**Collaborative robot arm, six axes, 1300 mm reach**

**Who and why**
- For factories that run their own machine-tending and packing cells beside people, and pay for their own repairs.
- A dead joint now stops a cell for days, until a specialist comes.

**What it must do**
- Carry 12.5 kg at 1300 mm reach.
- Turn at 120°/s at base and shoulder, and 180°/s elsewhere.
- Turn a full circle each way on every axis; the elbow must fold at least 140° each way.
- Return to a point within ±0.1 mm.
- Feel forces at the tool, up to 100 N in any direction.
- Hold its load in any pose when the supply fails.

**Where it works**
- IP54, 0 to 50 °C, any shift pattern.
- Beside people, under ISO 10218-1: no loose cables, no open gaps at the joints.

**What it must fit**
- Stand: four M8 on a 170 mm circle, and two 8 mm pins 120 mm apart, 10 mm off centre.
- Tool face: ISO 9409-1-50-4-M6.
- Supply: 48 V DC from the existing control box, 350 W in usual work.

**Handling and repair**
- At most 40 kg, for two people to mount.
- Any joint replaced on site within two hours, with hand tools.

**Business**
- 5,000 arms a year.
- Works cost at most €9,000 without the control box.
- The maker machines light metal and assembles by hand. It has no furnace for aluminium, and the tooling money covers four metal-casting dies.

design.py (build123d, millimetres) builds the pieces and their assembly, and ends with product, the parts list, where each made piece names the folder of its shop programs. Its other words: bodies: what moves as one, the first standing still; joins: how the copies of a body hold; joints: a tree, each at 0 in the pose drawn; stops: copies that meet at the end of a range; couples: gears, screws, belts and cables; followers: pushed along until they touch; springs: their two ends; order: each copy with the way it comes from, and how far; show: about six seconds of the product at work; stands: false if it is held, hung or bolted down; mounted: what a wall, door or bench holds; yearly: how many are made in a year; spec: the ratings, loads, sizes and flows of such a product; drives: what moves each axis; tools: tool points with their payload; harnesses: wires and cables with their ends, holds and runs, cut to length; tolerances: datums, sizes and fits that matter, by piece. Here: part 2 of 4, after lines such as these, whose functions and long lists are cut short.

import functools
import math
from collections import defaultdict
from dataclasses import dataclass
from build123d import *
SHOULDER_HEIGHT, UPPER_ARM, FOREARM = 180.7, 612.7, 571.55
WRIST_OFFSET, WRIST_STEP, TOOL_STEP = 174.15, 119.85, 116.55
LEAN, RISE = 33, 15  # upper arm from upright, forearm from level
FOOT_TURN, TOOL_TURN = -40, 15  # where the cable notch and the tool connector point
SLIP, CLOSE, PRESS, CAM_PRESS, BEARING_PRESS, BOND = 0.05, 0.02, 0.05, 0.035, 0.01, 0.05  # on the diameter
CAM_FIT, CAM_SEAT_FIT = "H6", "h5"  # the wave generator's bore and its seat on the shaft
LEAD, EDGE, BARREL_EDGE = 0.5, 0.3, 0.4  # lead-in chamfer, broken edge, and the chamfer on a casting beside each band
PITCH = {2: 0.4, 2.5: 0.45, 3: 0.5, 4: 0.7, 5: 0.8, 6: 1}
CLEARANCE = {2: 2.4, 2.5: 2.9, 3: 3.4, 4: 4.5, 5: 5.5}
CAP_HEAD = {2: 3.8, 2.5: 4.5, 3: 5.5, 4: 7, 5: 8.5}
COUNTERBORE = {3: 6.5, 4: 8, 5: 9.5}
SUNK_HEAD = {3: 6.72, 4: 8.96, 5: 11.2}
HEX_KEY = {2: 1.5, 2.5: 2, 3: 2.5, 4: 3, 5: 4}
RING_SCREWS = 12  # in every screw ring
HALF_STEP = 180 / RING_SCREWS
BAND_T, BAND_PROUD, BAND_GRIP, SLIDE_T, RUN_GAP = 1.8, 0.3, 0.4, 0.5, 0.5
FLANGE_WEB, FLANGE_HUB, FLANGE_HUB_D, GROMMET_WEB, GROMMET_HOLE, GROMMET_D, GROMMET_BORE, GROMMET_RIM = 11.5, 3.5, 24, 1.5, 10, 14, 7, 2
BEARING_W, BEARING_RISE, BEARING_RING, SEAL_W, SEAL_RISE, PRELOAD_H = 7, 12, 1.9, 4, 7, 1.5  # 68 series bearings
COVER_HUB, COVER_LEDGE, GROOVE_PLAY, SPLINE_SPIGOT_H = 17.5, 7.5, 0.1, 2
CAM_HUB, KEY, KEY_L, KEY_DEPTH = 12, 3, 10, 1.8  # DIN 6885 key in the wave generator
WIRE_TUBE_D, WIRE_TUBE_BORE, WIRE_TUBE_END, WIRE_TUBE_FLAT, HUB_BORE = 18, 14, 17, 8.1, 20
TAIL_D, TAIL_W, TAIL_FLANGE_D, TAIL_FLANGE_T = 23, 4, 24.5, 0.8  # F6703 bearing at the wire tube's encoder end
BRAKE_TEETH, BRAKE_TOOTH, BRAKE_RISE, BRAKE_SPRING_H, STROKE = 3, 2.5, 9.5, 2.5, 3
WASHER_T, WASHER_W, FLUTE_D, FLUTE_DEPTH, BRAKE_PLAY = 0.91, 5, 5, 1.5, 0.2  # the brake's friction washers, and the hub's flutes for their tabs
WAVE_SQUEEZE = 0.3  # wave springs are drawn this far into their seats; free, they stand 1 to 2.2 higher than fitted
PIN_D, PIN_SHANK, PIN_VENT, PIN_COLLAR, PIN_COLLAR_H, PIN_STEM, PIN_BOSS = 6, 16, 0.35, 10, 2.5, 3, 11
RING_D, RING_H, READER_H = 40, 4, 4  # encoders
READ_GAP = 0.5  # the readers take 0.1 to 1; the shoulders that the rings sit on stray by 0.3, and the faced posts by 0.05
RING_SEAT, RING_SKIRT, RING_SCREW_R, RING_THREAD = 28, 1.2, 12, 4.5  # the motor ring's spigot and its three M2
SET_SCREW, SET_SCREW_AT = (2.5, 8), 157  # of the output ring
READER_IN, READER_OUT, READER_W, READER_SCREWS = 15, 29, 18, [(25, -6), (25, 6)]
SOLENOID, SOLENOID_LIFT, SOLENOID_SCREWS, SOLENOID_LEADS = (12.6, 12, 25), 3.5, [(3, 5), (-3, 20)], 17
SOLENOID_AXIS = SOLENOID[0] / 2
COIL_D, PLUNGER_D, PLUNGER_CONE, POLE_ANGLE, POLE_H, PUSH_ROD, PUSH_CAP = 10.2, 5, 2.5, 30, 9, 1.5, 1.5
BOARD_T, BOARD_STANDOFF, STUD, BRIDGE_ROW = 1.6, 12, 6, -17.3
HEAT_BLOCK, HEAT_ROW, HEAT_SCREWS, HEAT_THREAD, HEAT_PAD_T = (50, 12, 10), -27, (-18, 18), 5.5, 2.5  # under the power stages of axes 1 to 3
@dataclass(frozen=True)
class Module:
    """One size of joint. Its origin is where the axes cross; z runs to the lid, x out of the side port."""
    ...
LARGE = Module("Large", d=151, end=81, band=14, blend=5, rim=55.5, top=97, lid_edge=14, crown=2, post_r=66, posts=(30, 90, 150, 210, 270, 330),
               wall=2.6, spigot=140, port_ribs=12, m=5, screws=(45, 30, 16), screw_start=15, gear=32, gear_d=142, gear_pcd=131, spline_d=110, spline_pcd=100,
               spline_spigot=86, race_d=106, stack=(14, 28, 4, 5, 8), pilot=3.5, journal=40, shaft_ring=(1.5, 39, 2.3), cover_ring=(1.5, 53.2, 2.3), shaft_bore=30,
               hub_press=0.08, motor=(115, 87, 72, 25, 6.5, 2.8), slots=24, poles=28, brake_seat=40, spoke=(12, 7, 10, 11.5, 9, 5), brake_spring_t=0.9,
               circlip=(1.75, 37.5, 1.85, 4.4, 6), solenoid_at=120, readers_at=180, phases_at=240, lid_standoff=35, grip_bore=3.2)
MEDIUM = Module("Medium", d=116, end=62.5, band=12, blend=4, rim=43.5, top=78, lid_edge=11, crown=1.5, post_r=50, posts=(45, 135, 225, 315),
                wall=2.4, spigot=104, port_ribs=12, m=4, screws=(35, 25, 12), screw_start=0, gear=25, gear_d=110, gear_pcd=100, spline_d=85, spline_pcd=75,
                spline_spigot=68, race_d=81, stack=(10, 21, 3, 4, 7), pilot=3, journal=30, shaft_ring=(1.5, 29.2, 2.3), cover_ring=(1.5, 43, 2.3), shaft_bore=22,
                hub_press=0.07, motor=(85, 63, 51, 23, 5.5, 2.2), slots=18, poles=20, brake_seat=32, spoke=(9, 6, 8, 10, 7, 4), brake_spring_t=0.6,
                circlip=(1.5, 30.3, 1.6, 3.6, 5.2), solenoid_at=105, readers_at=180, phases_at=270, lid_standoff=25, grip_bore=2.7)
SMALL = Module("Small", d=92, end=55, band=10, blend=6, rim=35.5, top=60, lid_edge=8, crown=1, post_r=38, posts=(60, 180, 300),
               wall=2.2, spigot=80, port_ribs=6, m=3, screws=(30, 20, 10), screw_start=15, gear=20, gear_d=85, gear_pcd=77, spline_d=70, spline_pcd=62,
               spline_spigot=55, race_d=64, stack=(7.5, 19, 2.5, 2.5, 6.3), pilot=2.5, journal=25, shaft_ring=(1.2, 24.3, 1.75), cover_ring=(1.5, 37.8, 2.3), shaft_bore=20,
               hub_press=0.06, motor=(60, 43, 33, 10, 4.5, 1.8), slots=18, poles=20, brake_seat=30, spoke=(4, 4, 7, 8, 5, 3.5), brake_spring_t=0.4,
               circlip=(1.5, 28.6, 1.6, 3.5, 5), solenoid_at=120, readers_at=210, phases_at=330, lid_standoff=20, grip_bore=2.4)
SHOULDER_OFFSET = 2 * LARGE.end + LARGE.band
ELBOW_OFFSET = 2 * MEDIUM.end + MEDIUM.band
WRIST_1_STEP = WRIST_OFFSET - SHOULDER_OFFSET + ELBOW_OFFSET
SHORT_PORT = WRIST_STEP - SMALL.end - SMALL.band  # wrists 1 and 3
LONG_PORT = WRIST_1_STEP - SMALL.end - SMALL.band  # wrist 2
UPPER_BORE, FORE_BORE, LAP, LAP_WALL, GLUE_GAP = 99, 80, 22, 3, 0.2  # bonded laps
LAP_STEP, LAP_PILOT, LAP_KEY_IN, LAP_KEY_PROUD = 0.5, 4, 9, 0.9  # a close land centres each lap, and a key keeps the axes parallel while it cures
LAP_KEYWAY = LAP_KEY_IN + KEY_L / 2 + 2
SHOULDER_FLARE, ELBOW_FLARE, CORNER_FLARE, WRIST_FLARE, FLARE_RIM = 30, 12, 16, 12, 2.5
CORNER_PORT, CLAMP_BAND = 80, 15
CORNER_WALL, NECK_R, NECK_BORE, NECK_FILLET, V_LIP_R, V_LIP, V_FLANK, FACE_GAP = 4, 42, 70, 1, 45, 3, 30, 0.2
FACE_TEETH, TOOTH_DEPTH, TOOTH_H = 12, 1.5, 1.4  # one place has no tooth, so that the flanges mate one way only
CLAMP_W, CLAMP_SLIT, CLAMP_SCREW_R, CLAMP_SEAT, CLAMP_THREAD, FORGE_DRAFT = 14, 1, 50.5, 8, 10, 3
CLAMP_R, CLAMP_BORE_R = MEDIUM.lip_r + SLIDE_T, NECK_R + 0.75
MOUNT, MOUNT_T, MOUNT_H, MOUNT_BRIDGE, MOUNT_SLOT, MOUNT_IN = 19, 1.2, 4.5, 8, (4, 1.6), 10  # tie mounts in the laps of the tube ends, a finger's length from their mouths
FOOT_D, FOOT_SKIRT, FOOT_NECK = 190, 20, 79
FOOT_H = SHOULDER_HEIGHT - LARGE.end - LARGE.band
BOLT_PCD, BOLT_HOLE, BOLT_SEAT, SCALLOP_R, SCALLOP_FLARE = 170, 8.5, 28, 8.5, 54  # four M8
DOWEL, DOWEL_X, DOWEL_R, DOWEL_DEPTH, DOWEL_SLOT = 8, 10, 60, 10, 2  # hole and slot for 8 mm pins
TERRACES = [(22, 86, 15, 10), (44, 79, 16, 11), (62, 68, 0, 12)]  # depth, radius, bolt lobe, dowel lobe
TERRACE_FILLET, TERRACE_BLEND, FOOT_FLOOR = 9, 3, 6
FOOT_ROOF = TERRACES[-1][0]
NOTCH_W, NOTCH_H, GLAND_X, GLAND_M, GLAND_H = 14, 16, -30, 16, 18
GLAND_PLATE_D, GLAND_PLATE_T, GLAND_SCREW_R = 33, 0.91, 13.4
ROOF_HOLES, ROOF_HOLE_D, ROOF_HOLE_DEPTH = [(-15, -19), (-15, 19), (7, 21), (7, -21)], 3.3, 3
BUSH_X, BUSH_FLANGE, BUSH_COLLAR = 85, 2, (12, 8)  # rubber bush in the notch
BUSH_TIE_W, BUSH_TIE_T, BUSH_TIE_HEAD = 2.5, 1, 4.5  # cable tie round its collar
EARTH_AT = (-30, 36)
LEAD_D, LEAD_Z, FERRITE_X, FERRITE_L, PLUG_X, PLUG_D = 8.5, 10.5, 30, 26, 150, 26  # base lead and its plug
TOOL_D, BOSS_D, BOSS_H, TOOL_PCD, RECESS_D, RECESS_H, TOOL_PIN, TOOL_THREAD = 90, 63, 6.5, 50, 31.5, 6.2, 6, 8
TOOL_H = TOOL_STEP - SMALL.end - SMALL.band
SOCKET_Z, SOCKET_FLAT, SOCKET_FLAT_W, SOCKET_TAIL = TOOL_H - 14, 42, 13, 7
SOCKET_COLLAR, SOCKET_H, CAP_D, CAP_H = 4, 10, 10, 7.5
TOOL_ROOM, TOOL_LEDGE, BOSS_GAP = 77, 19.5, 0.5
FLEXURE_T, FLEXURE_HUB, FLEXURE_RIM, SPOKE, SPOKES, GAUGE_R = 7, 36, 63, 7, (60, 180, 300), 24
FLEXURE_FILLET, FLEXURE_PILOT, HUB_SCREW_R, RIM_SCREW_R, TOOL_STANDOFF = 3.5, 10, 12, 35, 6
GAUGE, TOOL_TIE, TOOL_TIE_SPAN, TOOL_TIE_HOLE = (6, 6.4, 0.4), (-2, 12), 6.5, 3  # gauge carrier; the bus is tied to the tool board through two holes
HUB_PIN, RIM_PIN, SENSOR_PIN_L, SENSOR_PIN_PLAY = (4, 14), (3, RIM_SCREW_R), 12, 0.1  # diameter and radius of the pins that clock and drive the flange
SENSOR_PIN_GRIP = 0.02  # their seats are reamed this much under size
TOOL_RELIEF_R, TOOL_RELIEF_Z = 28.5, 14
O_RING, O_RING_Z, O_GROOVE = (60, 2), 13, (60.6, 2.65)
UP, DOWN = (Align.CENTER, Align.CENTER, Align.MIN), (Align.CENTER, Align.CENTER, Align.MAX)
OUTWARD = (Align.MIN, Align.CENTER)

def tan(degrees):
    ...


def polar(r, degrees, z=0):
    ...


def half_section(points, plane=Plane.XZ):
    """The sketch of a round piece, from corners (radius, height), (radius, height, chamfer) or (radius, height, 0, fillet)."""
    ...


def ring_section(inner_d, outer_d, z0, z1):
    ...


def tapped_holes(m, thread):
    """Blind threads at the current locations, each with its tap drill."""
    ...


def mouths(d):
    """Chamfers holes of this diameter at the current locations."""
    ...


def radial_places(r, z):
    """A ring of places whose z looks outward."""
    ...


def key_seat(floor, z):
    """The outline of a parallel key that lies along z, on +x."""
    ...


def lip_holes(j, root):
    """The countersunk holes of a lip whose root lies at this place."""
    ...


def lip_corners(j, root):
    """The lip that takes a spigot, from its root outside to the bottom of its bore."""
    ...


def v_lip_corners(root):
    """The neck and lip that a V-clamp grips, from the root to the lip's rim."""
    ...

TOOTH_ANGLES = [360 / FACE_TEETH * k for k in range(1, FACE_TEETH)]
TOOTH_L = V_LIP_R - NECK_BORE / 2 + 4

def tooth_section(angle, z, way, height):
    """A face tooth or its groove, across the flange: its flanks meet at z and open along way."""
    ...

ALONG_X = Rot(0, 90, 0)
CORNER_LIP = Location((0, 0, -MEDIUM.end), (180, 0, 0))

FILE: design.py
# ---------------------------------------------------------------- tubes and their ends
def tube_profile(d, bore, length):
    lap = bore / 2 + LAP_STEP
    return [(lap, 0, EDGE), (d / 2, 0), (d / 2, length), (lap, length, EDGE), (lap, length - LAP - 1), (bore / 2, length - LAP - 2), (bore / 2, LAP + 2), (lap, LAP + 1)]


def lap_key_floor(bore):
    return bore / 2 + LAP_STEP + LAP_KEY_PROUD - KEY


def make_tube(d, bore, length):
    with BuildPart() as tube:
        revolve(half_section(tube_profile(d, bore, length)), Axis.Z)
        with Locations((0, 0, 0), (0, 0, length)):
            Box(lap_key_floor(bore) + KEY + GROOVE_PLAY, KEY, 2 * LAP_KEYWAY, align=(*OUTWARD, Align.CENTER), mode=Mode.SUBTRACT)
    return tube.part


def lap_bore(bore):
    return bore + 2 * (LAP_STEP - LAP_WALL) - GLUE_GAP


def flare_corners(rim_r, d, bore, flare):
    """A tube end from the tip of its bonded lap, over the flare, to its rim at z = 0."""
    lap, pilot = (bore / 2 + LAP_STEP - play / 2 for play in (GLUE_GAP, SLIP))
    return [(lap_bore(bore) / 2, -flare - LAP, EDGE), (lap, -flare - LAP, 1), (lap, -flare - LAP_PILOT - LEAD), (pilot, -flare - LAP_PILOT), (pilot, -flare),
            (d / 2, -flare), (d / 2, 5 - flare, 0, 7), (rim_r, -FLARE_RIM, 0, 2), (rim_r, 0, EDGE)]


def spigot_end_profile(j, d, bore, flare):
    outside, r, tip = flare_corners(j.r, d, bore, flare), (j.spigot - SLIP) / 2, j.band + j.socket
    inner = j.lip_r - j.screws[2] - 0.5
    cone = [(inner, -2), (outside[0][0], 8 - flare)] if inner > outside[0][0] else [(inner, -2), (outside[0][0], -6)]
    return [*outside, (r, 0), (r, tip, LEAD), (inner, tip, EDGE), *cone]


def make_spigot_end(j, d, bore, flare):
    """A tube end that goes into a housing's port as an output flange does."""
    with BuildPart() as end:
        revolve(half_section(spigot_end_profile(j, d, bore, flare)), Axis.Z)
        with Locations(*radial_places(j.spigot / 2, j.band - j.screw_line)):
            Cylinder(j.m / 2, j.screws[2], align=DOWN, mode=Mode.SUBTRACT)
        extrude(key_seat(lap_key_floor(bore), -flare - LAP_KEY_IN), amount=KEY, mode=Mode.SUBTRACT)
    return end.part


TOOTH_FACE = (CLAMP_BAND - FACE_GAP) / 2


def clamp_end_profile(d, bore, flare, face=TOOTH_FACE):
    outside = flare_corners(MEDIUM.r, d, bore, flare)
    lap, neck = outside[0][0], NECK_BORE / 2
    return [*outside, *v_lip_corners(0), (V_LIP_R, face), (neck, face), (neck, -4, 0, 2), (lap, -4 - (lap - neck) * tan(V_FLANK))]


def make_clamp_end(d, bore, flare):
    """A tube end with a toothed flange for a V-clamp."""
    with BuildPart() as end:
        for angle in TOOTH_ANGLES:
            extrude(tooth_section(angle, TOOTH_FACE + FACE_GAP + TOOTH_DEPTH, -1, 2), amount=TOOTH_L, dir=polar(1, angle))
        revolve(ring_section(NECK_BORE, 2 * V_LIP_R, TOOTH_FACE, TOOTH_FACE + TOOTH_H), Axis.Z, mode=Mode.INTERSECT)
        revolve(half_section(clamp_end_profile(d, bore, flare)), Axis.Z)
        extrude(key_seat(lap_key_floor(bore), -flare - LAP_KEY_IN), amount=KEY, mode=Mode.SUBTRACT)
    return end.part


def clamp_profile():
    half, draft = CLAMP_W / 2, CLAMP_W / 2 * tan(FORGE_DRAFT)
    return [(CLAMP_BORE_R + draft, -half, 0, 1.5), (CLAMP_R - draft, -half, 0, 1.5), (CLAMP_R, 0), (CLAMP_R - draft, half, 0, 1.5), (CLAMP_BORE_R + draft, half, 0, 1.5), (CLAMP_BORE_R, 0)]


def clamp_groove():
    flank = lambda r, side: (r, side * (V_LIP + (V_LIP_R - r) * tan(V_FLANK)))
    return [flank(CLAMP_BORE_R - 0.2, 1), flank(V_LIP_R + 1, 1), flank(V_LIP_R + 1, -1), flank(CLAMP_BORE_R - 0.2, -1)]


def make_clamp_half():
    """One end is counterbored and the other tapped, so that two like halves make a clamp."""
    with BuildPart() as half:
        revolve(half_section(clamp_profile()), Axis.Z)
        revolve(half_section(clamp_groove()), Axis.Z, mode=Mode.SUBTRACT)
        split(bisect_by=Plane.ZX.offset(CLAMP_SLIT / 2), keep=Keep.TOP)
        with Locations(Location((CLAMP_SCREW_R, CLAMP_SEAT, 0), (-90, 0, 0))):
            Cylinder(CLEARANCE[4] / 2, CLAMP_SEAT, align=DOWN, mode=Mode.SUBTRACT)
            Cylinder(COUNTERBORE[4] / 2, CLAMP_R, align=UP, mode=Mode.SUBTRACT)
            Box(CLAMP_W, COUNTERBORE[4], CLAMP_R, align=(*OUTWARD, Align.MIN), mode=Mode.SUBTRACT)
        with Locations(Location((-CLAMP_SCREW_R, CLAMP_SLIT / 2, 0), (90, 0, 0))):
            tapped_holes(4, CLAMP_THREAD)
    return half.part


# ---------------------------------------------------------------- foot
def foot_profile():
    j, floor = LARGE, FOOT_ROOF + FOOT_FLOOR
    return [(0, 0), (FOOT_D / 2, 0, LEAD), (FOOT_D / 2, FOOT_SKIRT, 0, 20), (j.r, FOOT_NECK, 0, 30), (j.r, FOOT_H, EDGE), *lip_corners(j, FOOT_H),
            (j.spigot / 2 - 3, FOOT_H - j.socket), (j.spigot / 2 - 3, floor, 0, 3), (0, floor)]


def terrace_outline(r, bolt_lobe, dowel_lobe):
    with BuildSketch() as outline:
        Circle(r)
        if bolt_lobe:
            with PolarLocations(BOLT_PCD / 2, 4, 45):
                Circle(bolt_lobe, mode=Mode.SUBTRACT)
        with Locations((DOWEL_X, 0)), PolarLocations(DOWEL_R + 20, 2, 90):
            SlotCenterToCenter(40, 2 * dowel_lobe, mode=Mode.SUBTRACT)
        offset(amount=-TERRACE_FILLET)
        offset(amount=TERRACE_FILLET)
    return outline.sketch


def terrace_room(depth, *outline):
    with BuildPart() as room:
        extrude(terrace_outline(*outline), amount=depth)
        fillet(room.edges().group_by(Axis.Z)[-1], TERRACE_BLEND)
    return room.part


def scallop_outline():
    """The pocket over a bolt on +x."""
    apex, reach = BOLT_PCD / 2 - SCALLOP_R / math.sin(math.radians(SCALLOP_FLARE)), 32
    return half_section([(apex + reach, -reach * tan(SCALLOP_FLARE)), (apex + reach, reach * tan(SCALLOP_FLARE)), (apex, 0, 0, SCALLOP_R)], Plane.XY)


def make_foot():
    with BuildPart() as foot:
        revolve(half_section(foot_profile()), Axis.Z)
        lip_holes(LARGE, Pos(0, 0, FOOT_H))
        for terrace in TERRACES:
            add(terrace_room(*terrace), mode=Mode.SUBTRACT)
        for angle in range(45, 360, 90):
            extrude(Location((0, 0, BOLT_SEAT), (0, 0, angle)) * scallop_outline(), amount=FOOT_H, dir=(0, 0, 1), mode=Mode.SUBTRACT)
        with PolarLocations(BOLT_PCD / 2, 4, 45):
            Hole(BOLT_HOLE / 2)
            with Locations(Rot(180, 0, 0), Pos(0, 0, BOLT_SEAT)):
                mouths(BOLT_HOLE)
        with BuildSketch():
            with Locations((DOWEL_X, -DOWEL_R)):
                Circle(DOWEL / 2)
            with Locations((DOWEL_X, DOWEL_R)):
                SlotCenterToCenter(DOWEL_SLOT, DOWEL, rotation=90)
        extrude(amount=DOWEL_DEPTH, mode=Mode.SUBTRACT)
        chamfer(foot.edges(Select.LAST).group_by(Axis.Z)[0], LEAD)
        with Locations((FOOT_D / 2, 0, 0)):
            Box(30, NOTCH_W, NOTCH_H, align=UP, mode=Mode.SUBTRACT)
        with Locations((GLAND_X, 0, 0)):
            Hole(GLAND_M / 2)
            with PolarLocations(GLAND_SCREW_R, 3, 60):
                Hole(2.5 / 2)
        with Locations(*[(x, y, FOOT_ROOF) for x, y in ROOF_HOLES]):
            Cylinder(ROOF_HOLE_D / 2, ROOF_HOLE_DEPTH, align=UP, mode=Mode.SUBTRACT)
        with Locations(EARTH_AT):
            Hole(2)
    return foot.part


def gland_plate_holes():
    return [(0, 0, GLAND_M + 0.4), *[(*polar(GLAND_SCREW_R, angle)[:2], CLEARANCE[2.5]) for angle in (60, 180, 300)]]


def make_gland_plate():
    """A bare seat for the gland, which three screws earth to the anodised foot."""
    with BuildPart() as plate:
        Cylinder(GLAND_PLATE_D / 2, GLAND_PLATE_T, align=UP)
        for x, y, d in gland_plate_holes():
            with Locations((x, y)):
                Hole(d / 2)
    return plate.part


# ---------------------------------------------------------------- tool end
def tool_body_profile():
    hole = BOSS_D / 2 + BOSS_GAP
    return [(hole, BOSS_H, LEAD), (TOOL_D / 2, BOSS_H, 2), (TOOL_D / 2, TOOL_H, EDGE), *lip_corners(SMALL, TOOL_H), (TOOL_ROOM / 2, TOOL_H - SMALL.socket, EDGE),
            (TOOL_ROOM / 2, TOOL_LEDGE), (hole, TOOL_LEDGE, LEAD)]


def pin_hole(d, r):
    with Locations((r, 0, TOOL_LEDGE)):
        Cylinder((d - SENSOR_PIN_GRIP) / 2, SENSOR_PIN_L / 2 + LEAD, align=DOWN, mode=Mode.SUBTRACT)


def make_tool_body():
    with BuildPart() as body:
        revolve(half_section(tool_body_profile()), Axis.Z)
        lip_holes(SMALL, Pos(0, 0, TOOL_H))
        with Locations((0, 0, TOOL_LEDGE)), PolarLocations(RIM_SCREW_R, 6, 30):
            tapped_holes(3, 6)
        pin_hole(*RIM_PIN)
        with BuildSketch(Plane(Pos(SOCKET_FLAT, 0, SOCKET_Z) * ALONG_X)):
            Rectangle(SOCKET_FLAT_W, TOOL_D)
        extrude(amount=TOOL_D / 2 - SOCKET_FLAT + 1, taper=-45, mode=Mode.SUBTRACT)
        with Locations(Pos(SOCKET_FLAT, 0, SOCKET_Z) * ALONG_X):
            Cylinder(4, 10, align=DOWN, mode=Mode.SUBTRACT)  # M8 x 0.5 for the connector
    return body.part


def tool_flange_profile():
    pilot = (FLEXURE_PILOT - SLIP) / 2
    return [(0, RECESS_H), (RECESS_D / 2, RECESS_H), (RECESS_D / 2, 0, LEAD), (BOSS_D / 2, 0, LEAD), (BOSS_D / 2, TOOL_LEDGE - 1, LEAD), (FLEXURE_HUB / 2, TOOL_LEDGE - 1),
            (FLEXURE_HUB / 2, TOOL_LEDGE), (pilot, TOOL_LEDGE), (pilot, TOOL_LEDGE + 2.5, LEAD), (0, TOOL_LEDGE + 2.5)]


def make_tool_flange():
    """Hangs on the force sensor's hub only, and clears the body all round."""
    with BuildPart() as flange:
        revolve(half_section(tool_flange_profile()), Axis.Z)
        revolve(ring_section(O_GROOVE[0], TOOL_D, O_RING_Z - O_GROOVE[1] / 2, O_RING_Z + O_GROOVE[1] / 2), Axis.Z, mode=Mode.SUBTRACT)
        with Locations(Rot(180, 0, 0)):
            with PolarLocations(TOOL_PCD / 2, 4, 45):
                tapped_holes(6, TOOL_THREAD)
                mouths(6)
            with Locations((TOOL_PCD / 2, 0, 0)):
                Cylinder(TOOL_PIN / 2, RECESS_H + 1, align=DOWN, mode=Mode.SUBTRACT)
                mouths(TOOL_PIN)
        with Locations((0, 0, TOOL_LEDGE)), PolarLocations(HUB_SCREW_R, 6, 30):
            tapped_holes(4, 8)
        pin_hole(*HUB_PIN)
        revolve(ring_section(FLEXURE_HUB, 2 * TOOL_RELIEF_R, TOOL_RELIEF_Z, TOOL_LEDGE), Axis.Z, mode=Mode.SUBTRACT)
    return flange.part


def flexure_windows():
    with BuildSketch() as windows:
        Circle(FLEXURE_RIM / 2)
        Circle(FLEXURE_HUB / 2, mode=Mode.SUBTRACT)
        with Locations(*[Rot(0, 0, a) for a in SPOKES]):
            Rectangle(TOOL_D, SPOKE, align=OUTWARD, mode=Mode.SUBTRACT)
        fillet([v for v in windows.vertices() if abs(v.Y) > 0.01], FLEXURE_FILLET)
    return windows.sketch


def flexure_profile():
    r = (TOOL_ROOM - SLIP) / 2
    return [(FLEXURE_PILOT / 2, 0, LEAD), (r, 0, LEAD), (r, FLEXURE_T, EDGE), (FLEXURE_PILOT / 2, FLEXURE_T)]


def make_force_flexure():
    """Three spokes carry the tool's load from the hub to the rim; gauges read their strain."""
    with BuildPart() as flexure:
        revolve(half_section(flexure_profile()), Axis.Z)
        extrude(flexure_windows(), amount=FLEXURE_T, mode=Mode.SUBTRACT)
        for r, m in ((HUB_SCREW_R, 4), (RIM_SCREW_R, 3)):
            with PolarLocations(r, 6, 30):
                Hole(CLEARANCE[m] / 2)
        with Locations(*[polar(RIM_SCREW_R - 1, a) for a in SPOKES]):
            Hole(1.5)
        for d, r in (HUB_PIN, RIM_PIN):
            with Locations((r, 0, 0)):
                Hole((d + SENSOR_PIN_PLAY) / 2)
    return flexure.part


def tool_board_outline():
    with BuildSketch() as outline:
        Circle(TOOL_ROOM / 2 - 0.6)
        with Locations((SOCKET_FLAT - SOCKET_TAIL - 2, 0)):
            Rectangle(20, 12, align=OUTWARD, mode=Mode.SUBTRACT)
        fillet(outline.vertices(), 1)
        with Locations(*[polar(GAUGE_R, a) for a in SPOKES]):
            Circle(2, mode=Mode.SUBTRACT)  # the gauges' leads come through
        with Locations(TOOL_TIE), GridLocations(TOOL_TIE_SPAN, 0, 2, 1):
            Circle(TOOL_TIE_HOLE / 2, mode=Mode.SUBTRACT)
    return outline.sketch


def gauge_plug(spoke):
    return polar(GAUGE_R + 2, spoke + (-26 if spoke < 180 else 26))[:2]


def make_tool_board():
    with BuildPart() as board:
        extrude(tool_board_outline(), amount=BOARD_T)
        with Locations(*[polar(RIM_SCREW_R - 1, a) for a in SPOKES]):
            Hole(1.6)
    return board.part


# ---------------------------------------------------------------- bought: gear, bearings and seals
def make_circular_spline(j):
    with BuildPart() as spline:
        bore, r, top, spigot = j.teeth_d / 2 + 0.1, (j.spline_d - CLOSE) / 2, j.z_web + j.stack[0], (j.spline_spigot - CLOSE) / 2
        revolve(half_section([(bore, j.z_web), (r, j.z_web, LEAD), (r, top, EDGE), (spigot, top), (spigot, top + SPLINE_SPIGOT_H, EDGE), (bore, top + SPLINE_SPIGOT_H, EDGE)]), Axis.Z)
        with PolarLocations(j.spline_pcd / 2, RING_SCREWS):
            Cylinder(CLEARANCE[j.m] / 2, 2 * j.d, mode=Mode.SUBTRACT)
    return spline.part


def make_flexspline(j):
    bore, rim, r, sheet = j.teeth_d / 2 - 1, j.spline_d / 2 + 0.5, (j.gear_d - 0.03) / 2, j.z_hat + 1
    teeth = j.z_web + j.stack[0]
    with BuildPart() as hat:
        revolve(half_section([(bore, j.z_cam), (bore + 0.9, j.z_cam), (bore + 0.9, teeth), (bore + 0.5, teeth + 1), (bore + 0.5, sheet), (rim, sheet), (rim, j.z_hat), (r, j.z_hat),
                              (r, j.z_cover), (rim, j.z_cover), (rim, sheet + 0.5), (bore, sheet + 0.5)]), Axis.Z)
        with PolarLocations(j.gear_pcd / 2, RING_SCREWS, j.screw_start):
            Cylinder(CLEARANCE[j.m] / 2, 2 * j.d, mode=Mode.SUBTRACT)
    return hat.part


def make_wave_generator(j):
    bore, r, top = j.cam_seat / 2, j.teeth_d / 2 - 1.1, j.z_web + j.stack[0]
    with BuildPart() as cam:
        revolve(half_section([(bore, j.z_cam), (r, j.z_cam, EDGE), (r, top, EDGE), (bore + 4, top), (bore + 4, j.z_cam + CAM_HUB), (bore, j.z_cam + CAM_HUB, LEAD)]), Axis.Z)
        for z in (j.z_cam, top - 1):
            revolve(ring_section(1.7 * r, 1.9 * r, z, z + 1), Axis.Z, mode=Mode.SUBTRACT)
        with Locations((bore, 0, j.z_cam)):
            Box(2 * (KEY - KEY_DEPTH + 0.2), KEY, CAM_HUB, align=UP, mode=Mode.SUBTRACT)
    return cam.part


OUTPUT_SEAL_W, LIP_SQUEEZE = 3, 0.3  # width of the crossed roller bearing's seal; how far a free lip stands inside its shaft


def roller_race(j):
    """Radius of the seal's land and where it ends, past the threads; then the race's height and the rollers' half diagonal."""
    return j.spline_d / 2 - 1.5, j.z_gear + 2.5 * j.m, j.z_gear + 0.72 * j.stack[1], j.m - 0.5


def make_crossed_roller_inner(j):
    (land, step, race, roller), bore, r, low = roller_race(j), j.teeth_d / 2 + 1, j.race_d / 2, j.z_gear - RUN_GAP
    recess = low + SPLINE_SPIGOT_H + EDGE
    with BuildPart() as ring:
        revolve(half_section([(bore, recess), (j.spline_spigot / 2, recess), (j.spline_spigot / 2, low, EDGE), (land, low), (land, step), (r, step),
                              (r, race - roller), (r - roller, race), (r, race + roller), (r, j.z_hat - 1), (bore, j.z_hat - 1)]), Axis.Z)
        with Locations((0, 0, low)), PolarLocations(j.spline_pcd / 2, RING_SCREWS):
            Cylinder(j.m / 2, 2.5 * j.m, align=UP, mode=Mode.SUBTRACT)
    return ring.part


def make_crossed_roller_outer(j):
    """2 mm of steel or more lie between its race and the screw holes."""
    (land, step, race, roller), gap, r = roller_race(j), 0.3, (j.gear_d - 0.03) / 2
    seal, bore, floor = j.spline_d / 2 + gap, j.race_d / 2 + gap, j.z_gear + OUTPUT_SEAL_W
    with BuildPart() as ring:
        revolve(half_section([(seal, j.z_gear), (r, j.z_gear, EDGE), (r, j.z_hat, EDGE), (bore, j.z_hat), (bore, race + roller), (bore - roller, race), (bore, race - roller),
                              (bore, step + gap), (land + gap, step + gap), (land + gap, floor), (seal, floor)]), Axis.Z)
        with PolarLocations(j.gear_pcd / 2, RING_SCREWS, j.screw_start):
            Cylinder(CLEARANCE[j.m] / 2, 2 * j.d, mode=Mode.SUBTRACT)
    return ring.part


def make_lip_seal(d, outer, width):
    r, h = d / 2 - LIP_SQUEEZE, (outer - d) / 2 + LIP_SQUEEZE
    shape = [(0.25, 0), (1, 0), (1, 1), (0.7, 1), (0.7, 0.35), (0.45, 0.35), (0.3, 0.95), (0, 0.8), (0, 0.65)]
    with BuildPart() as seal:
        revolve(half_section([(r + a * h, b * width) for a, b in shape]), Axis.Z)
    return seal.part


def ball_track(r):
    return [(r, BEARING_W / 2 - 1.3), (r - 1.1, BEARING_W / 2, 0, 1.2), (r, BEARING_W / 2 + 1.3)]


def make_bearing_inner(j):
    bore, r = j.journal / 2, j.journal / 2 + BEARING_RING
    with BuildPart() as ring:
        revolve(half_section([(bore, 0, EDGE), (r, 0), *ball_track(r), (r, BEARING_W), (bore, BEARING_W, EDGE)]), Axis.Z)
    return ring.part


def make_bearing_outer(j):
    bore, r, high = j.journal / 2 + BEARING_RING + SLIP, (j.journal + BEARING_RISE) / 2, BEARING_W - EDGE
    with BuildPart() as ring:
        revolve(half_section([(bore, EDGE), (r - BEARING_RING, EDGE), (r - BEARING_RING, 0), (r, 0, EDGE), (r, BEARING_W, EDGE), (r - BEARING_RING, BEARING_W),
                              (r - BEARING_RING, high), (bore, high), *ball_track(bore)[::-1]]), Axis.Z)
    return ring.part


TAIL_INNER = WIRE_TUBE_END / 2 + 1


def tail_track(r):
    return [(r, TAIL_W / 2 - 0.7), (r - 0.5, TAIL_W / 2, 0, 0.7), (r, TAIL_W / 2 + 0.7)]


def make_tail_bearing_inner():
    with BuildPart() as ring:
        revolve(half_section([(WIRE_TUBE_END / 2, 0, EDGE), (TAIL_INNER, 0), *tail_track(TAIL_INNER), (TAIL_INNER, TAIL_W), (WIRE_TUBE_END / 2, TAIL_W, 0.2)]), Axis.Z)
    return ring.part


def make_tail_bearing_outer():
    bore, flange = TAIL_INNER + SLIP, TAIL_W - TAIL_FLANGE_T
    with BuildPart() as ring:
        revolve(half_section([(bore, 0), (TAIL_D / 2, 0, EDGE), (TAIL_D / 2, flange), (TAIL_FLANGE_D / 2, flange), (TAIL_FLANGE_D / 2, TAIL_W), (bore, TAIL_W),
                              *tail_track(bore)[::-1]]), Axis.Z)
    return ring.part


def make_wave_washer(inner, outer, t, height, waves):
    wave, turns = (height - t) / 2, [30 / waves * k for k in range(12 * waves)]
    rims = [Edge.make_spline([polar(d / 2, a, wave + wave * math.cos(math.radians(waves * a))) for a in turns], periodic=True) for d in (inner, outer)]
    with BuildPart() as washer:
        extrude(Face.make_surface_from_curves(*rims), amount=t, dir=(0, 0, 1))
    return washer.part


def make_brake_spring(j):
    return make_wave_washer(j.brake_seat + 1, j.brake_seat + 2 * WASHER_W, j.brake_spring_t, BRAKE_SPRING_H + WAVE_SQUEEZE, 3)


def make_preload_washer(j):
    return make_wave_washer(j.journal + 6, j.journal + BEARING_RISE - 0.8, 0.4, PRELOAD_H + WAVE_SQUEEZE, 4)


def make_snap_ring(t, groove, width, in_bore=False):
    inner = groove - 2 * width * in_bore
    with BuildPart() as ring:
        revolve(ring_section(inner, inner + 2 * width, 0, t), Axis.Z, 340)
    return ring.part


def make_circlip(j):
    """Its gap lies on -x, away from the hub's flutes."""
    t, groove, _, back, lug = j.circlip
    r, spread = groove / 2, math.degrees(2 * (lug - 1) / (groove + lug))
    with BuildPart() as clip:
        with BuildSketch():
            with Locations((0.2 * back, 0)):
                Circle(r + 0.8 * back)
            with Locations(*[polar(r + lug / 2 - EDGE, 180 + side * spread) for side in (1, -1)]):
                Circle(lug / 2)
                Circle(1, mode=Mode.SUBTRACT)
            Circle(r, mode=Mode.SUBTRACT)
            Rectangle(groove, lug - 0.5, align=(Align.MAX, Align.CENTER), mode=Mode.SUBTRACT)
        extrude(amount=t)
    return clip.part


def make_key():
    with BuildPart() as key:
        with BuildSketch():
            SlotOverall(KEY_L, KEY)
        extrude(amount=KEY)
    return key.part


def make_grommet(bore, web, upper_rim):
    r, rim, top = GROMMET_HOLE / 2, GROMMET_D / 2, web + upper_rim
    with BuildPart() as grommet:
        revolve(half_section([(bore / 2, -GROMMET_RIM, 0, 0.8), (rim, -GROMMET_RIM, 0, 1), (rim, 0), (r, 0), (r, web), (rim, web), (rim, top, 0, 1), (bore / 2, top, 0, 0.8)]), Axis.Z)
    return grommet.part


# ---------------------------------------------------------------- bought: motor, encoders and solenoid
def make_stator(j):
    outer, inner, _, length, *_ = j.motor
    with BuildPart() as stack:
        revolve(half_section([(inner / 2, 0), (outer / 2, 0), (outer / 2, length, EDGE), (inner / 2, length)]), Axis.Z)
        with PolarLocations(inner / 2, j.slots):
            Box(2.4, 1.2, length, align=UP, mode=Mode.SUBTRACT)
    return stack.part


def make_windings(j):
    outer, inner, _, length, tall, rim = j.motor
    with BuildPart() as windings:
        for root, tip in ((0, -tall), (length, length + tall)):
            revolve(half_section([(inner / 2 + 1.3, root), (outer / 2 - rim, root), (outer / 2 - rim, tip, 0.5), (inner / 2 + 1.3, tip, 1.3)]), Axis.Z)
            with Locations((0, 0, tip)), PolarLocations((outer + inner) / 4, j.slots, 180 / j.slots + j.phases_at):
                Box((outer - inner) / 2, 1, tall, mode=Mode.SUBTRACT)  # between the coils
    return windings.part


def make_rotor(j):
    _, inner, bore, length, *_ = j.motor
    r = inner / 2 - 0.6
    with BuildPart() as rotor:
        revolve(half_section([(bore / 2, -2), (r, -2), (r, length + 2), (bore / 2, length + 2, LEAD)]), Axis.Z)
        with Locations((0, 0, length / 2)), PolarLocations(r, j.poles):
            Box(r - bore / 2, 0.5, length + 4, mode=Mode.SUBTRACT)  # between the magnets
    return rotor.part


def make_motor_encoder_ring():
    with BuildPart() as ring:
        revolve(half_section([(RING_SEAT / 2, 0, 0.2), (RING_D / 2, 0), (RING_D / 2, RING_H), (HUB_BORE / 2, RING_H), (HUB_BORE / 2, RING_SKIRT), (RING_SEAT / 2, RING_SKIRT)]), Axis.Z)
        with PolarLocations(RING_SCREW_R, 3):
            Hole(CLEARANCE[2] / 2)
    return ring.part


def make_output_encoder_ring():
    """Its nose rests on the inner ring of the bearing in the reader's own plate, which gives the reading gap."""
    bore, nose, hub = WIRE_TUBE_END / 2, TAIL_FLANGE_T - READER_H - READ_GAP, TAIL_INNER - 0.2
    with BuildPart() as ring:
        revolve(half_section([(bore, nose, 0.2), (hub, nose), (hub, nose + LEAD), (hub + 1.5, nose + 2), (hub + 1.5, 0), (RING_D / 2, 0), (RING_D / 2, RING_H), (bore, RING_H)]), Axis.Z)
        with Locations(Pos(0, 0, RING_H / 2) * ALONG_X):
            Cylinder(SET_SCREW[0] / 2, RING_D, align=UP, mode=Mode.SUBTRACT)
    return ring.part


def make_encoder_reader(hole):
    with BuildPart() as reader:
        with BuildSketch():
            with Locations((READER_IN, 0)):
                RectangleRounded(READER_OUT - READER_IN, READER_W, 1.5, align=OUTWARD)
            with Locations(*READER_SCREWS):
                Circle(hole / 2, mode=Mode.SUBTRACT)
        extrude(amount=READER_H)
    return reader.part

def pole_corners():
    """The cone on which the plunger seats in the fixed core."""
    return [(PLUNGER_D / 2 - PLUNGER_CONE * tan(POLE_ANGLE), POLE_H - PLUNGER_CONE), (PLUNGER_D / 2, POLE_H)]


def make_solenoid_frame():
    """The plunger runs along z; the base faces -x."""
    deep, wide, long = SOLENOID
    with BuildPart() as frame:
        Box(deep, wide, long, align=UP)
        with Locations((0, 0, 1)):
            Box(deep - 2, wide, long - 2, align=UP, mode=Mode.SUBTRACT)
        revolve(half_section([(0, 0), (0, POLE_H - PLUNGER_CONE), *pole_corners(), (PLUNGER_D / 2, 0)]), Axis.Z)  # the fixed core
        Cylinder(PUSH_ROD / 2 + 0.1, long, align=UP, mode=Mode.SUBTRACT)
        with Locations((0, 0, long)):
            Cylinder(PLUNGER_D / 2 + 0.1, 4, mode=Mode.SUBTRACT)
        with Locations(*[Pos(-SOLENOID_AXIS, y, z) * ALONG_X for y, z in SOLENOID_SCREWS]):
            Cylinder(1, 3, mode=Mode.SUBTRACT)
    return frame.part


def make_solenoid_coil():
    with BuildPart() as coil:
        revolve(ring_section(PLUNGER_D + 0.2, COIL_D, 1, SOLENOID[2] - 1), Axis.Z)
    return coil.part


def make_solenoid_plunger():
    top, rod = SOLENOID[2] + 3, PUSH_ROD / 2
    with BuildPart() as plunger:
        revolve(half_section([(0, -STROKE - PUSH_CAP), (PIN_STEM / 2, -STROKE - PUSH_CAP, EDGE), (PIN_STEM / 2, -STROKE), (rod, -STROKE), (rod, POLE_H - PLUNGER_CONE), *pole_corners(),
                              (PLUNGER_D / 2, top, EDGE), (0, top)]), Axis.Z)
    return plunger.part


def make_strain_gauge():
    """A carrier folded over a spoke's edge, with a silicon half bridge on the top and one on the side.
    The two elements of each lie at its two ends, where the spoke bends opposite ways: 100 N give 1.1 mV/V along the tool's axis, and 0.35 across."""
    long, wide, t = GAUGE
    with BuildPart() as gauge:
        with Locations((0, SPOKE / 2 + t, t)):
            Box(long, wide, wide, align=(Align.CENTER, Align.MAX, Align.MAX))
        Box(long, SPOKE, FLEXURE_T, align=DOWN, mode=Mode.SUBTRACT)
    return gauge.part


def make_o_ring():
    with BuildPart() as ring:
        Torus((O_RING[0] + O_RING[1]) / 2 + 0.15, O_RING[1] / 2)
    return ring.part


# ---------------------------------------------------------------- bought: connectors and fasteners
def make_tool_socket():
    """M8, eight poles, IEC 61076-2-104."""
    with BuildPart() as socket:
        revolve(half_section([(0, -SOCKET_TAIL), (3.3, -SOCKET_TAIL), (3.3, -4), (4, -4), (4, 0), (5, 0), (5, SOCKET_COLLAR, EDGE), (4, SOCKET_COLLAR),
                              (4, SOCKET_H, LEAD), (0, SOCKET_H)]), Axis.Z)
        with Locations((0, 0, SOCKET_H)):
            with PolarLocations(1.9, 7):
                Hole(0.35, 4)
            Hole(0.35, 4)
    return socket.part


def make_socket_cap():
    deep = SOCKET_H - SOCKET_COLLAR + LEAD
    with BuildPart() as cap:
        revolve(half_section([(4, 0), (CAP_D / 2, 0, EDGE), (CAP_D / 2, CAP_H, 0, 1.5), (0, CAP_H), (0, deep), (4, deep, LEAD)]), Axis.Z)
        with Locations((0, 0, 1)), PolarLocations(CAP_D / 2, 24):
            Cylinder(0.3, CAP_H - 3, align=UP, mode=Mode.SUBTRACT)  # knurl
    return cap.part


def make_lead_bush():
    """Fills the foot's notch; its flange lies inside the rim."""
    collar_d, collar_l = BUSH_COLLAR
    with BuildPart() as bush:
        with Locations((BUSH_X, 0, LEAD)):
            Box(FOOT_D / 2 - BUSH_X, NOTCH_W + EDGE, NOTCH_H - LEAD, align=(*OUTWARD, Align.MIN))
            Box(BUSH_FLANGE, NOTCH_W + 2 * BUSH_FLANGE, NOTCH_H + BUSH_FLANGE, align=(Align.MAX, Align.CENTER, Align.MIN))
        with Locations(Pos(BUSH_X - BUSH_FLANGE, 0, LEAD_Z) * ALONG_X):
            Cylinder(collar_d / 2, collar_l, align=DOWN)
            Hole(LEAD_D / 2)
    return bush.part


def make_bush_tie():
    """Draws the bush's collar tight on the lead."""
    inner = BUSH_COLLAR[0] - EDGE
    with BuildPart() as strap:
        revolve(ring_section(inner, inner + 2 * BUSH_TIE_T, -BUSH_TIE_W / 2, BUSH_TIE_W / 2), Axis.Z)
        with Locations((0, (inner + BUSH_TIE_T + BUSH_TIE_HEAD) / 2)):
            Box(BUSH_TIE_HEAD, BUSH_TIE_HEAD, BUSH_TIE_HEAD)
    return strap.part


def make_gland():
    with BuildPart() as gland:
        revolve(half_section([(0, -FOOT_FLOOR), (GLAND_M / 2, -FOOT_FLOOR), (GLAND_M / 2, GLAND_H, 0, 3), (0, GLAND_H)]), Axis.Z)
        for z, height in ((0, 4), (7, 7)):
            with BuildSketch(Plane.XY.offset(z)):
                RegularPolygon(9.5, 6, major_radius=False)
            extrude(amount=height)
        Hole(LEAD_D / 2)
    return gland.part


def make_ferrite():
    with BuildPart() as ferrite:
        revolve(half_section([(LEAD_D / 2, 0), (LEAD_Z, 0, 0, 2), (LEAD_Z, FERRITE_L, 0, 2), (LEAD_D / 2, FERRITE_L)]), Axis.Z)
        with PolarLocations(LEAD_Z, 2):
            Box(2, 0.5, FERRITE_L, align=UP, mode=Mode.SUBTRACT)  # seam of the two shells
        with Locations(*[Rot(0, 0, angle) * Pos(LEAD_Z, 0, FERRITE_L * share) for angle in (-35, 35) for share in (0.25, 0.75)]):
            Box(2, 3.5, 2, mode=Mode.SUBTRACT)  # windows of the catches
    return ferrite.part


def make_tie_mount(bore):
    """Its pliant base lies on the bore of a tube end about z."""
    r = bore / 2
    with BuildPart() as mount:
        revolve(Rot(0, 0, -90) * ring_section(bore - 2 * MOUNT_T, bore, -MOUNT / 2, MOUNT / 2), Axis.Z, 180)
        Box(2 * bore, MOUNT, MOUNT, mode=Mode.INTERSECT)
        with Locations((r - (MOUNT_H + MOUNT_T) / 2, 0, 0)):
            Box(MOUNT_H - MOUNT_T, MOUNT_BRIDGE / 2, MOUNT_BRIDGE)
            Box(MOUNT_SLOT[1], MOUNT_BRIDGE / 2, MOUNT_SLOT[0], mode=Mode.SUBTRACT)
    return mount.part


def make_base_plug():
    """M23 cable connector; the cable leaves at z = 0."""
    r = PLUG_D / 2
    with BuildPart() as plug:
        revolve(half_section([(0, 0), (9, 0, 2), (9, 12), (r - 1, 12, 1), (r - 1, 46), (r - 2, 46), (r - 2, 49), (r, 49, 1), (r, 72, 1), (r - 2, 72), (r - 2, 62), (0, 62)]), Axis.Z)
        with BuildSketch(Plane.XY.offset(3)):
            RegularPolygon(10.5, 6, major_radius=False)
        extrude(amount=8)
        with Locations((0, 0, 53)), PolarLocations(r + 1, 10):
            Cylinder(1.8, 14, align=UP, mode=Mode.SUBTRACT)
        with Locations((0, 0, 62)), PolarLocations(5, 6):
            Cylinder(1, 7, align=UP)
    return plug.part


def hex_socket(across, top):
    with BuildSketch(Plane.XY.offset(top)) as socket:
        RegularPolygon(across / 2, 6, major_radius=False)
    return socket.sketch


def shank_corners(m, length):
    return [(0, -length), (m / 2, -length, 0.1 * m)]


def make_cap_screw(m, length):
    with BuildPart() as screw:
        revolve(half_section([*shank_corners(m, length), (m / 2, 0), (CAP_HEAD[m] / 2, 0), (CAP_HEAD[m] / 2, m, 0.08 * m), (0, m)]), Axis.Z)
        extrude(hex_socket(HEX_KEY[m], m), amount=-0.55 * m, mode=Mode.SUBTRACT)
    return screw.part


def make_sunk_screw(m, length):
    with BuildPart() as screw:
        revolve(half_section([*shank_corners(m, length), (m / 2, (m - SUNK_HEAD[m]) / 2), (SUNK_HEAD[m] / 2, 0), (0, 0)]), Axis.Z)
        extrude(hex_socket((m + 1) / 2, 0), amount=-0.44 * m, mode=Mode.SUBTRACT)
    return screw.part


def make_button_screw(length):
    with BuildPart() as screw:
        revolve(half_section([*shank_corners(3, length), (1.5, 0), (2.85, 0), (2.85, 0.3), (1.9, 1.65, 0, 1.2), (0, 1.65)]), Axis.Z)
        extrude(hex_socket(2, 1.65), amount=-1, mode=Mode.SUBTRACT)
    return screw.part


def make_set_screw(m, length):
    with BuildPart() as screw:
        revolve(half_section([*shank_corners(m, length), (m / 2, 0), (0, 0)]), Axis.Z)
        extrude(hex_socket(1.3, 0), amount=-2, mode=Mode.SUBTRACT)
    return screw.part


def make_dowel(d):
    r = (d + BEARING_PRESS) / 2  # m6
    with BuildPart() as pin:
        revolve(half_section([(0, 0), (r, 0, EDGE), (r, SENSOR_PIN_L, EDGE), (0, SENSOR_PIN_L)]), Axis.Z)
    return pin.part


def standoff_thread(length):
    return min(STUD + 1, length - 0.5)


def make_standoff(length):
    with BuildPart() as standoff:
        extrude(hex_socket(5.5, 0), amount=length)
        Cylinder(1.5, STUD, align=DOWN)
        with Locations((0, 0, length)):
            Hole(1.5, standoff_thread(length))
    return standoff.part


# ---------------------------------------------------------------- the skeleton
X, Y, Z = Vector(1, 0, 0), Vector(0, 1, 0), Vector(0, 0, 1)
UPPER_WAY, FORE_WAY = Z.rotate(Axis.Y, LEAN), (-X).rotate(Axis.Y, RISE)
FLIP = Rot(180, 0, 0)


def frame(origin, x, z):
    return Plane(origin, x_dir=x, z_dir=z).location


FOOT = Rot(0, 0, FOOT_TURN)
BASE = frame(Z * SHOULDER_HEIGHT, Y, Z)
SHOULDER = frame(BASE.position + Y * SHOULDER_OFFSET, UPPER_WAY, Y)
ELBOW = frame(SHOULDER.position + UPPER_WAY * UPPER_ARM, -UPPER_WAY, Y)
CORNER = frame(ELBOW.position - Y * ELBOW_OFFSET, FORE_WAY, -Y)
WRIST_1 = frame(CORNER.position + FORE_WAY * FOREARM, -FORE_WAY, -Y)
WRIST_2 = frame(WRIST_1.position + Y * WRIST_1_STEP, -Y, X)
WRIST_3 = frame(WRIST_2.position - X * WRIST_STEP, X, Z)
TOOL = WRIST_3 * Location((0, 0, -TOOL_STEP), (0, 0, TOOL_TURN))


def port_root(housing, port):
    return housing * ALONG_X * Pos(0, 0, port)


def point(at, *xyz):
    return [round(v, 3) for v in (at * Pos(*xyz)).position]


def way(at, *xyz):
    return [round(v, 6) for v in (at * Pos(*xyz)).position - at.position]


@dataclass(frozen=True)
class ArmAxis:
    name: str
    module: Module
    housing: str
    at: Location
    lip: Location  # root of the lip that takes its output flange
    case_link: str
    output_link: str
    rated: float
    peak: float
    speed: float
    travel: tuple = (-360, 360)


LINKS = ["foot", "shoulder link", "upper arm", "forearm", "wrist 1 link", "wrist 2 link", "tool end"]
GEAR_RATIO = 101  # 100 to 1 sets with the hat held and the circular spline as output
# Rated torque is the gear's limit for mean load on axes 1 to 3, and the motor's on the wrist; peak is the controller's limit.
ELBOW_BEND, ELBOW_FOLD = 90 + LEAN - RISE, 160  # the elbow's module and wires turn 360 each way, but wrist 1 meets the shoulder past this fold
AXES = [
    ArmAxis("base", LARGE, "Large housing", BASE, FOOT * Pos(0, 0, FOOT_H), LINKS[1], LINKS[0], 281, 330, 120),
    ArmAxis("shoulder", LARGE, "Large housing", SHOULDER, port_root(BASE, LARGE.end), LINKS[2], LINKS[1], 281, 330, 120),
    ArmAxis("elbow", MEDIUM, "Medium housing", ELBOW, CORNER * CORNER_LIP, LINKS[2], LINKS[3], 140, 150, 180, (ELBOW_BEND - ELBOW_FOLD, ELBOW_BEND + ELBOW_FOLD)),
    ArmAxis("wrist 1", SMALL, "Small housing", WRIST_1, port_root(WRIST_2, LONG_PORT), LINKS[3], LINKS[4], 35, 54, 180),
    ArmAxis("wrist 2", SMALL, "Small long housing", WRIST_2, port_root(WRIST_3, SHORT_PORT), LINKS[4], LINKS[5], 35, 54, 180),
    ArmAxis("wrist 3", SMALL, "Small housing", WRIST_3, TOOL * Pos(0, 0, TOOL_H), LINKS[5], LINKS[6], 35, 54, 180),
]

# ---------------------------------------------------------------- list of pieces
GREY, BLUE, BLACK, ANODISED = "#7c7b78 paint", "#8db6dc plastic", "black rubber", "aluminium"
WROUGHT, DIE_CAST = "aluminium 6061-T6", "aluminium A380"
PIECES = {}


def made(name, material, finish, **more):
    PIECES[name] = {"folder": name.lower().replace(" ", "_"), "material": material, "finish": finish, **more}


def bought(name, as_sold, material=None, finish=None, grams=None, **more):
    PIECES[name] = {"bought": as_sold, **({"material": material, "finish": finish, "grams": grams} if material else {}), **more}


def thread(m, start, end, male=False, pitch=None):
    return {"male": male, "d": m, "pitch": pitch or PITCH[m], "from": list(start), "to": list(end)}


def list_module(j, bearing, gear_torque, motor_torque, rpm, slip, spring, squeeze, grams):
    """grams: circular spline, flexspline, wave generator, inner and outer roller ring, stator, windings, rotor."""
    n = j.name
    made(f"{n} lid", "PC-ABS", BLUE)
    made(f"{n} lid gasket", "foam", BLACK)  # closed-cell EPDM
    made(f"{n} band", "rubber NBR", BLACK)
    made(f"{n} slide ring", "PTFE", "white plastic", flexible=True)
    made(f"{n} output flange", "aluminium 7075-T6", "aluminium")
    made(f"{n} gear cover", WROUGHT, "aluminium")
    made(f"{n} input shaft", "alloy steel 42CrMo4", "steel")
    made(f"{n} rotor hub", "aluminium 7075-T6", "aluminium")
    made(f"{n} wire tube", WROUGHT, "aluminium")
    made(f"{n} brake wheel", "steel C45", "blackened steel")
    made(f"{n} friction washer", "phosphor bronze", "bronze")
    made(f"{n} mounting plate", "aluminium 5052-H32", "aluminium")
    made(f"{n} drive board", "FR4", "green")
    gear = f"strain wave reducer set, hat type, high torque, size {j.gear}, 100 to 1, {gear_torque} N m, bore {j.cam_seat} {CAM_FIT}"
    for part, material, g in zip(("circular spline", "flexspline", "wave generator"), ("ductile iron", "alloy steel", "bearing steel"), grams):
        bought(f"{n} {part}", gear, material, "steel", g)
    rollers = f"sealed crossed roller bearing {j.teeth_d + 2:.0f} x {j.gear_d} x {j.stack[1]}"
    holes = [(polar(j.spline_pcd / 2, 2 * HALF_STEP * k, j.z_gear - RUN_GAP), polar(j.spline_pcd / 2, 2 * HALF_STEP * k, j.z_gear - RUN_GAP + 2.5 * j.m)) for k in range(RING_SCREWS)]
    bought(f"{n} crossed roller inner ring", rollers, "bearing steel", "steel", grams[3], threads=[thread(j.m, *hole) for hole in holes])
    bought(f"{n} crossed roller outer ring", rollers, "bearing steel", "steel", grams[4])
    bought(f"{n} output seal", rollers, "rubber NBR", BLACK, 2)
    motor = f"frameless torque motor {j.motor[0]} x {j.motor[3]}, bore {j.motor[2]}, {motor_torque} N m, wound for {rpm} rpm at 48 V"
    bought(f"{n} motor stator", motor, "laminated silicon steel", "grey steel", grams[5])
    bought(f"{n} motor windings", motor, "copper, potted", "copper", grams[6])
    bought(f"{n} motor rotor", motor, "steel ring with neodymium magnets", "nickel", grams[7])
    balls = f"sealed ball bearing {bearing}, {j.journal} x {j.journal + BEARING_RISE} x {BEARING_W}"
    bought(f"{n} shaft bearing inner ring", balls, "bearing steel", "steel", round(0.3 * j.journal))
    bought(f"{n} shaft bearing outer ring", balls, "bearing steel", "steel", round(0.55 * j.journal))
    bought(f"{n} preload washer", f"wave spring washer for bearing {bearing}, 70 N", "spring steel", "steel", 1, flexible=True)
    bought(f"{n} shaft seal", f"rotary shaft seal {j.journal} x {j.journal + SEAL_RISE} x {SEAL_W}, fkm", "rubber FKM", BLACK, 3)
    bought(f"{n} shaft snap ring", f"shaft snap ring SW {j.journal} x {j.shaft_ring[0]}", "spring steel", "blackened spring steel", round(j.journal / 14, 1), flexible=True)
    bought(f"{n} cover snap ring", f"bore snap ring SB {j.journal + BEARING_RISE} x {j.cover_ring[0]}", "spring steel", "blackened spring steel", round(j.journal / 9, 1), flexible=True)
    bought(f"{n} brake wave spring", f"wave spring washer for a {j.brake_seat} shaft, {j.brake_spring_t} thick, 3 waves, {spring} N at {squeeze} mm, for a brake torque of {slip} N m",
           "spring steel", "steel", round(j.brake_seat * j.brake_spring_t / 8, 1), flexible=True)
    bought(f"{n} circlip", "shaft circlip DIN 471 {} x {}, groove {} x {}".format(j.brake_seat, *j.circlip), "spring steel", "blackened spring steel", round(j.brake_seat ** 2 / 265, 1), flexible=True)
    bought(f"{n} wire grip", f"slit rubber strain relief grommet for a {GROMMET_HOLE} mm hole, bore {j.grip_bore}, {BOARD_T} mm panel", "rubber EPDM", BLACK, 1.2, flexible=True)
    # Cap screws take 8, 4 and 1.7 N m (M5, M4, M3), link screws 4.5, 2.4 and 1, lid screws 0.4. All but the earth screw have a dry locking patch
    bought(f"{n} gear screw", f"ISO4762 M{j.m}x{j.screws[0]}")
    bought(f"{n} flange screw", f"ISO4762 M{j.m}x{j.screws[1]}")
    bought(f"{n} link screw", f"ISO10642 M{j.m}x{j.screws[2]}")
    list_standoff(f"{n} lid standoff", j.lid_standoff)


def list_standoff(name, length):
    bought(name, f"nickel-plated spacer bolt M3 x {length}, stud {STUD}, hexagon 5.5", "brass", "nickel", round(0.2 * length + 0.3, 1),
           threads=[thread(3, (0, 0, -0.75), (0, 0, -STUD), True), thread(3, (0, 0, length), (0, 0, length - standoff_thread(length)))])


list_module(LARGE, 6808, 178, 4.3, 2550, 4.7, 330, 1.8, (410, 260, 300, 660, 1380, 549, 370, 367))
list_module(MEDIUM, 6806, 87, 2.4, 3750, 2.2, 190, 1.9, (185, 125, 140, 300, 620, 291, 170, 191))
list_module(SMALL, 6805, 52, 0.5, 4000, 0.8, 75, 2.1, (102, 60, 72, 160, 300, 68, 70, 54))
for casting in ("Large housing", "Medium housing", "Small housing", "Small long housing"):
    made(casting, DIE_CAST, GREY)
made("Elbow corner", "aluminium A356", GREY)  # the foundry brings it to T6, a yield of 165 MPa, before it is machined
for bright in ("Foot", "Upper tube", "Upper tube shoulder end", "Upper tube elbow end", "Forearm tube", "Forearm tube elbow end", "Forearm tube wrist end", "Tool body"):
    made(bright, WROUGHT, ANODISED)
for strong in ("Tool flange", "Force sensor flexure", "Clamp half"):  # the forged halves are heat treated before they are machined
    made(strong, "aluminium 7075-T6", "aluminium")
made("Clamp band", "rubber NBR", BLACK)
made("Brake pin", "alloy steel 42CrMo4", "steel")
made("Brake pin spring", "stainless steel 304", "steel")
made("Tool board", "FR4", "green")
made("Heat block", WROUGHT, "aluminium")
made("Wire guard", "PA6", "black plastic")
made("Gland plate", "stainless steel 304", "steel")
list_standoff("Board standoff", BOARD_STANDOFF)
list_standoff("Tool board standoff", TOOL_STANDOFF)
for name, as_sold in {"Lid screw": "ISO7380 M3x6", "Tool board screw": "ISO7380 M3x5", "Clamp screw": "ISO4762 M4x16", "Solenoid screw": "ISO4762 M2x3", "Reader screw": "ISO4762 M2x10",
                      "Flexure hub screw": "ISO4762 M4x14", "Flexure rim screw": "ISO4762 M3x12", "Earth screw": "ISO4762 M4x6", "Tool flange seal": "ORING 60x2",
                      "Motor ring screw": "ISO4762 M2x6", "Output ring set screw": "ISO4026 M{}x{}".format(*SET_SCREW), "Heat block screw": "ISO7380 M3x6",
                      "Gland plate screw": "ISO4762 M2.5x6"}.items():
    bought(name, as_sold)
for stainless in ("Lid screw", "Gland plate screw"):
    PIECES[stainless]["finish"] = "stainless steel"
for name, (d, _) in (("Flexure hub pin", HUB_PIN), ("Flexure rim pin", RIM_PIN)):
    bought(name, f"hardened dowel pin {d} m6 x {SENSOR_PIN_L}, steel, ISO 8734", "hardened steel", "steel", round(0.074 * d * d, 1))
for name in ("Wave generator key", "Tube key"):
    bought(name, "parallel key DIN6885 A 3 x 3 x 10, steel C45", "steel C45", "steel", 0.7)
TAIL_BEARING = f"shielded flanged ball bearing F6703, {WIRE_TUBE_END} x {TAIL_D} x {TAIL_W}, clearance C3"  # its seat closes the raceway by 0.011, the least of that clearance
bought("Wire tube bearing inner ring", TAIL_BEARING, "bearing steel", "steel", 1.6)
bought("Wire tube bearing outer ring", TAIL_BEARING, "bearing steel", "steel", 2.8)
bought("Grommet", f"rubber grommet for a {GROMMET_HOLE} mm hole, {GROMMET_HOLE} x {GROMMET_BORE}, {GROMMET_WEB} mm panel", "rubber", BLACK, 0.7, flexible=True)
MOTOR_ENCODER, OUTPUT_ENCODER = "magnetic encoder ring and reader 40, bore 20, 16384 steps, 5 V", "magnetic encoder ring and reader 40, bore 17, absolute 19 bit, 5 V"
bought("Motor encoder ring", MOTOR_ENCODER, "stainless steel 430", "blackened steel", 22)
bought("Motor encoder reader", MOTOR_ENCODER, "potted board", "green", 3, threads=[thread(2, (x, y, 0), (x, y, READER_H)) for x, y in READER_SCREWS])
bought("Output encoder ring", OUTPUT_ENCODER, "stainless steel 430", "blackened steel", 26,
       threads=[thread(SET_SCREW[0], (RING_D / 2, 0, RING_H / 2), (WIRE_TUBE_END / 2, 0, RING_H / 2))])
bought("Output encoder reader", OUTPUT_ENCODER, "potted board", "green", 3)
# It starts its stroke with 1.9 N cold and 1.2 N at 90 C, against 0.95 N of spring, weight and friction, and holds with 2.7 N against 1.7.
COIL_OHMS = 16
PUSHER = f"push solenoid 12 V, {COIL_OHMS} ohm, 9 W for 0.1 s to pull in and 1 W to hold, conical pole, box frame {SOLENOID[2]} x {SOLENOID[0]} x {SOLENOID[1]}, stroke {STROKE}"
bought("Brake solenoid frame", PUSHER, "zinc steel", "zinc steel", 7.4, threads=[thread(2, (-SOLENOID_AXIS, y, z), (1 - SOLENOID_AXIS, y, z)) for y, z in SOLENOID_SCREWS])
bought("Brake solenoid coil", PUSHER, "copper wire", "blue plastic", 7)
bought("Brake solenoid plunger", PUSHER, "nickel-plated steel", "steel", 3.4)
bought("Gap pad", f"thermal gap pad {HEAT_BLOCK[0]} x {HEAT_BLOCK[1]} x {HEAT_PAD_T}, 3 W/mK, insulating, one face adhesive", "silicone", "grey rubber", 4)
bought("Strain gauge", "silicon strain gauge, two matched half bridges of 1000 ohm on one carrier, with leads", "polyimide", "copper", 0.05)
bought("Tool connector", "circular connector M8 A, 8 poles, panel, front mount, 30 V, 2 A", "brass, nickel plated", "nickel", 5,
       threads=[thread(8, (0, 0, 0), (0, 0, -4), True, 0.5), thread(8, (0, 0, SOCKET_COLLAR), (0, 0, SOCKET_H), True, 1)])
bought("Tool connector cap", "screw cap for an M8 connector, knurled", "aluminium", "aluminium", 0.7, threads=[thread(8, (0, 0, 0), (0, 0, SOCKET_H - SOCKET_COLLAR), pitch=1)])
bought("Lead bush", f"slide-in rubber cable bush for a {NOTCH_W} x {NOTCH_H} notch and {LEAD_D} mm cable", "rubber EPDM", BLACK, 3, flexible=True)
bought("Bush tie", f"cable tie {BUSH_TIE_W} x 100, cut off at its head", "nylon", "black plastic", 0.2, flexible=True)
bought("Cable gland", "short nickel-plated EMC cable gland M16 x 1.5 for 8.5 mm cable", "brass", "nickel", 15, threads=[thread(GLAND_M, (0, 0, 0), (0, 0, -FOOT_FLOOR), True, 1.5)])
for name in ("Upper tube", "Forearm tube"):
    bought(f"{name} tie mount", f"self-adhesive cable tie mount {MOUNT} x {MOUNT}, pliant base for curved faces", "nylon", "white plastic", 0.6)
bought("Ferrite sleeve", "snap-on ferrite sleeve for 8.5 mm cable", "ferrite in nylon", "black plastic", 25)
bought("Base plug", "circular connector plug M23, 6 poles, 20 A", "brass, nickel plated", "nickel", 120)

# ---------------------------------------------------------------- where each copy stands, what holds it, and the order of assembly
PLACES, BODIES = defaultdict(list), defaultdict(list, {link: [] for link in LINKS})
JOINS, JOINTS, STOPS, COUPLES, FOLLOWERS, SPRINGS, DRIVES = [], [], [], [], [], [], []


def place(piece, body, *locations):
    """Stands copies of a piece on a body, and gives their names."""
    names = [f"{piece}-{len(PLACES[piece]) + k + 1}" for k in range(len(locations))]
    PLACES[piece] += locations
    BODIES[body] += names
    return names


def join(how, *pairs):
    JOINS.extend([a[0], b[0], how] for a, b in pairs)


def put(copies, at=None, side=(0, 0, 1), travel=60):
    return {"put": copies, "from": way(at, *side), "travel": travel} if at else {"put": copies}


def group(name, *steps):
    return {"group": name, "steps": list(steps)}


FRONT = (0, 0, -1)
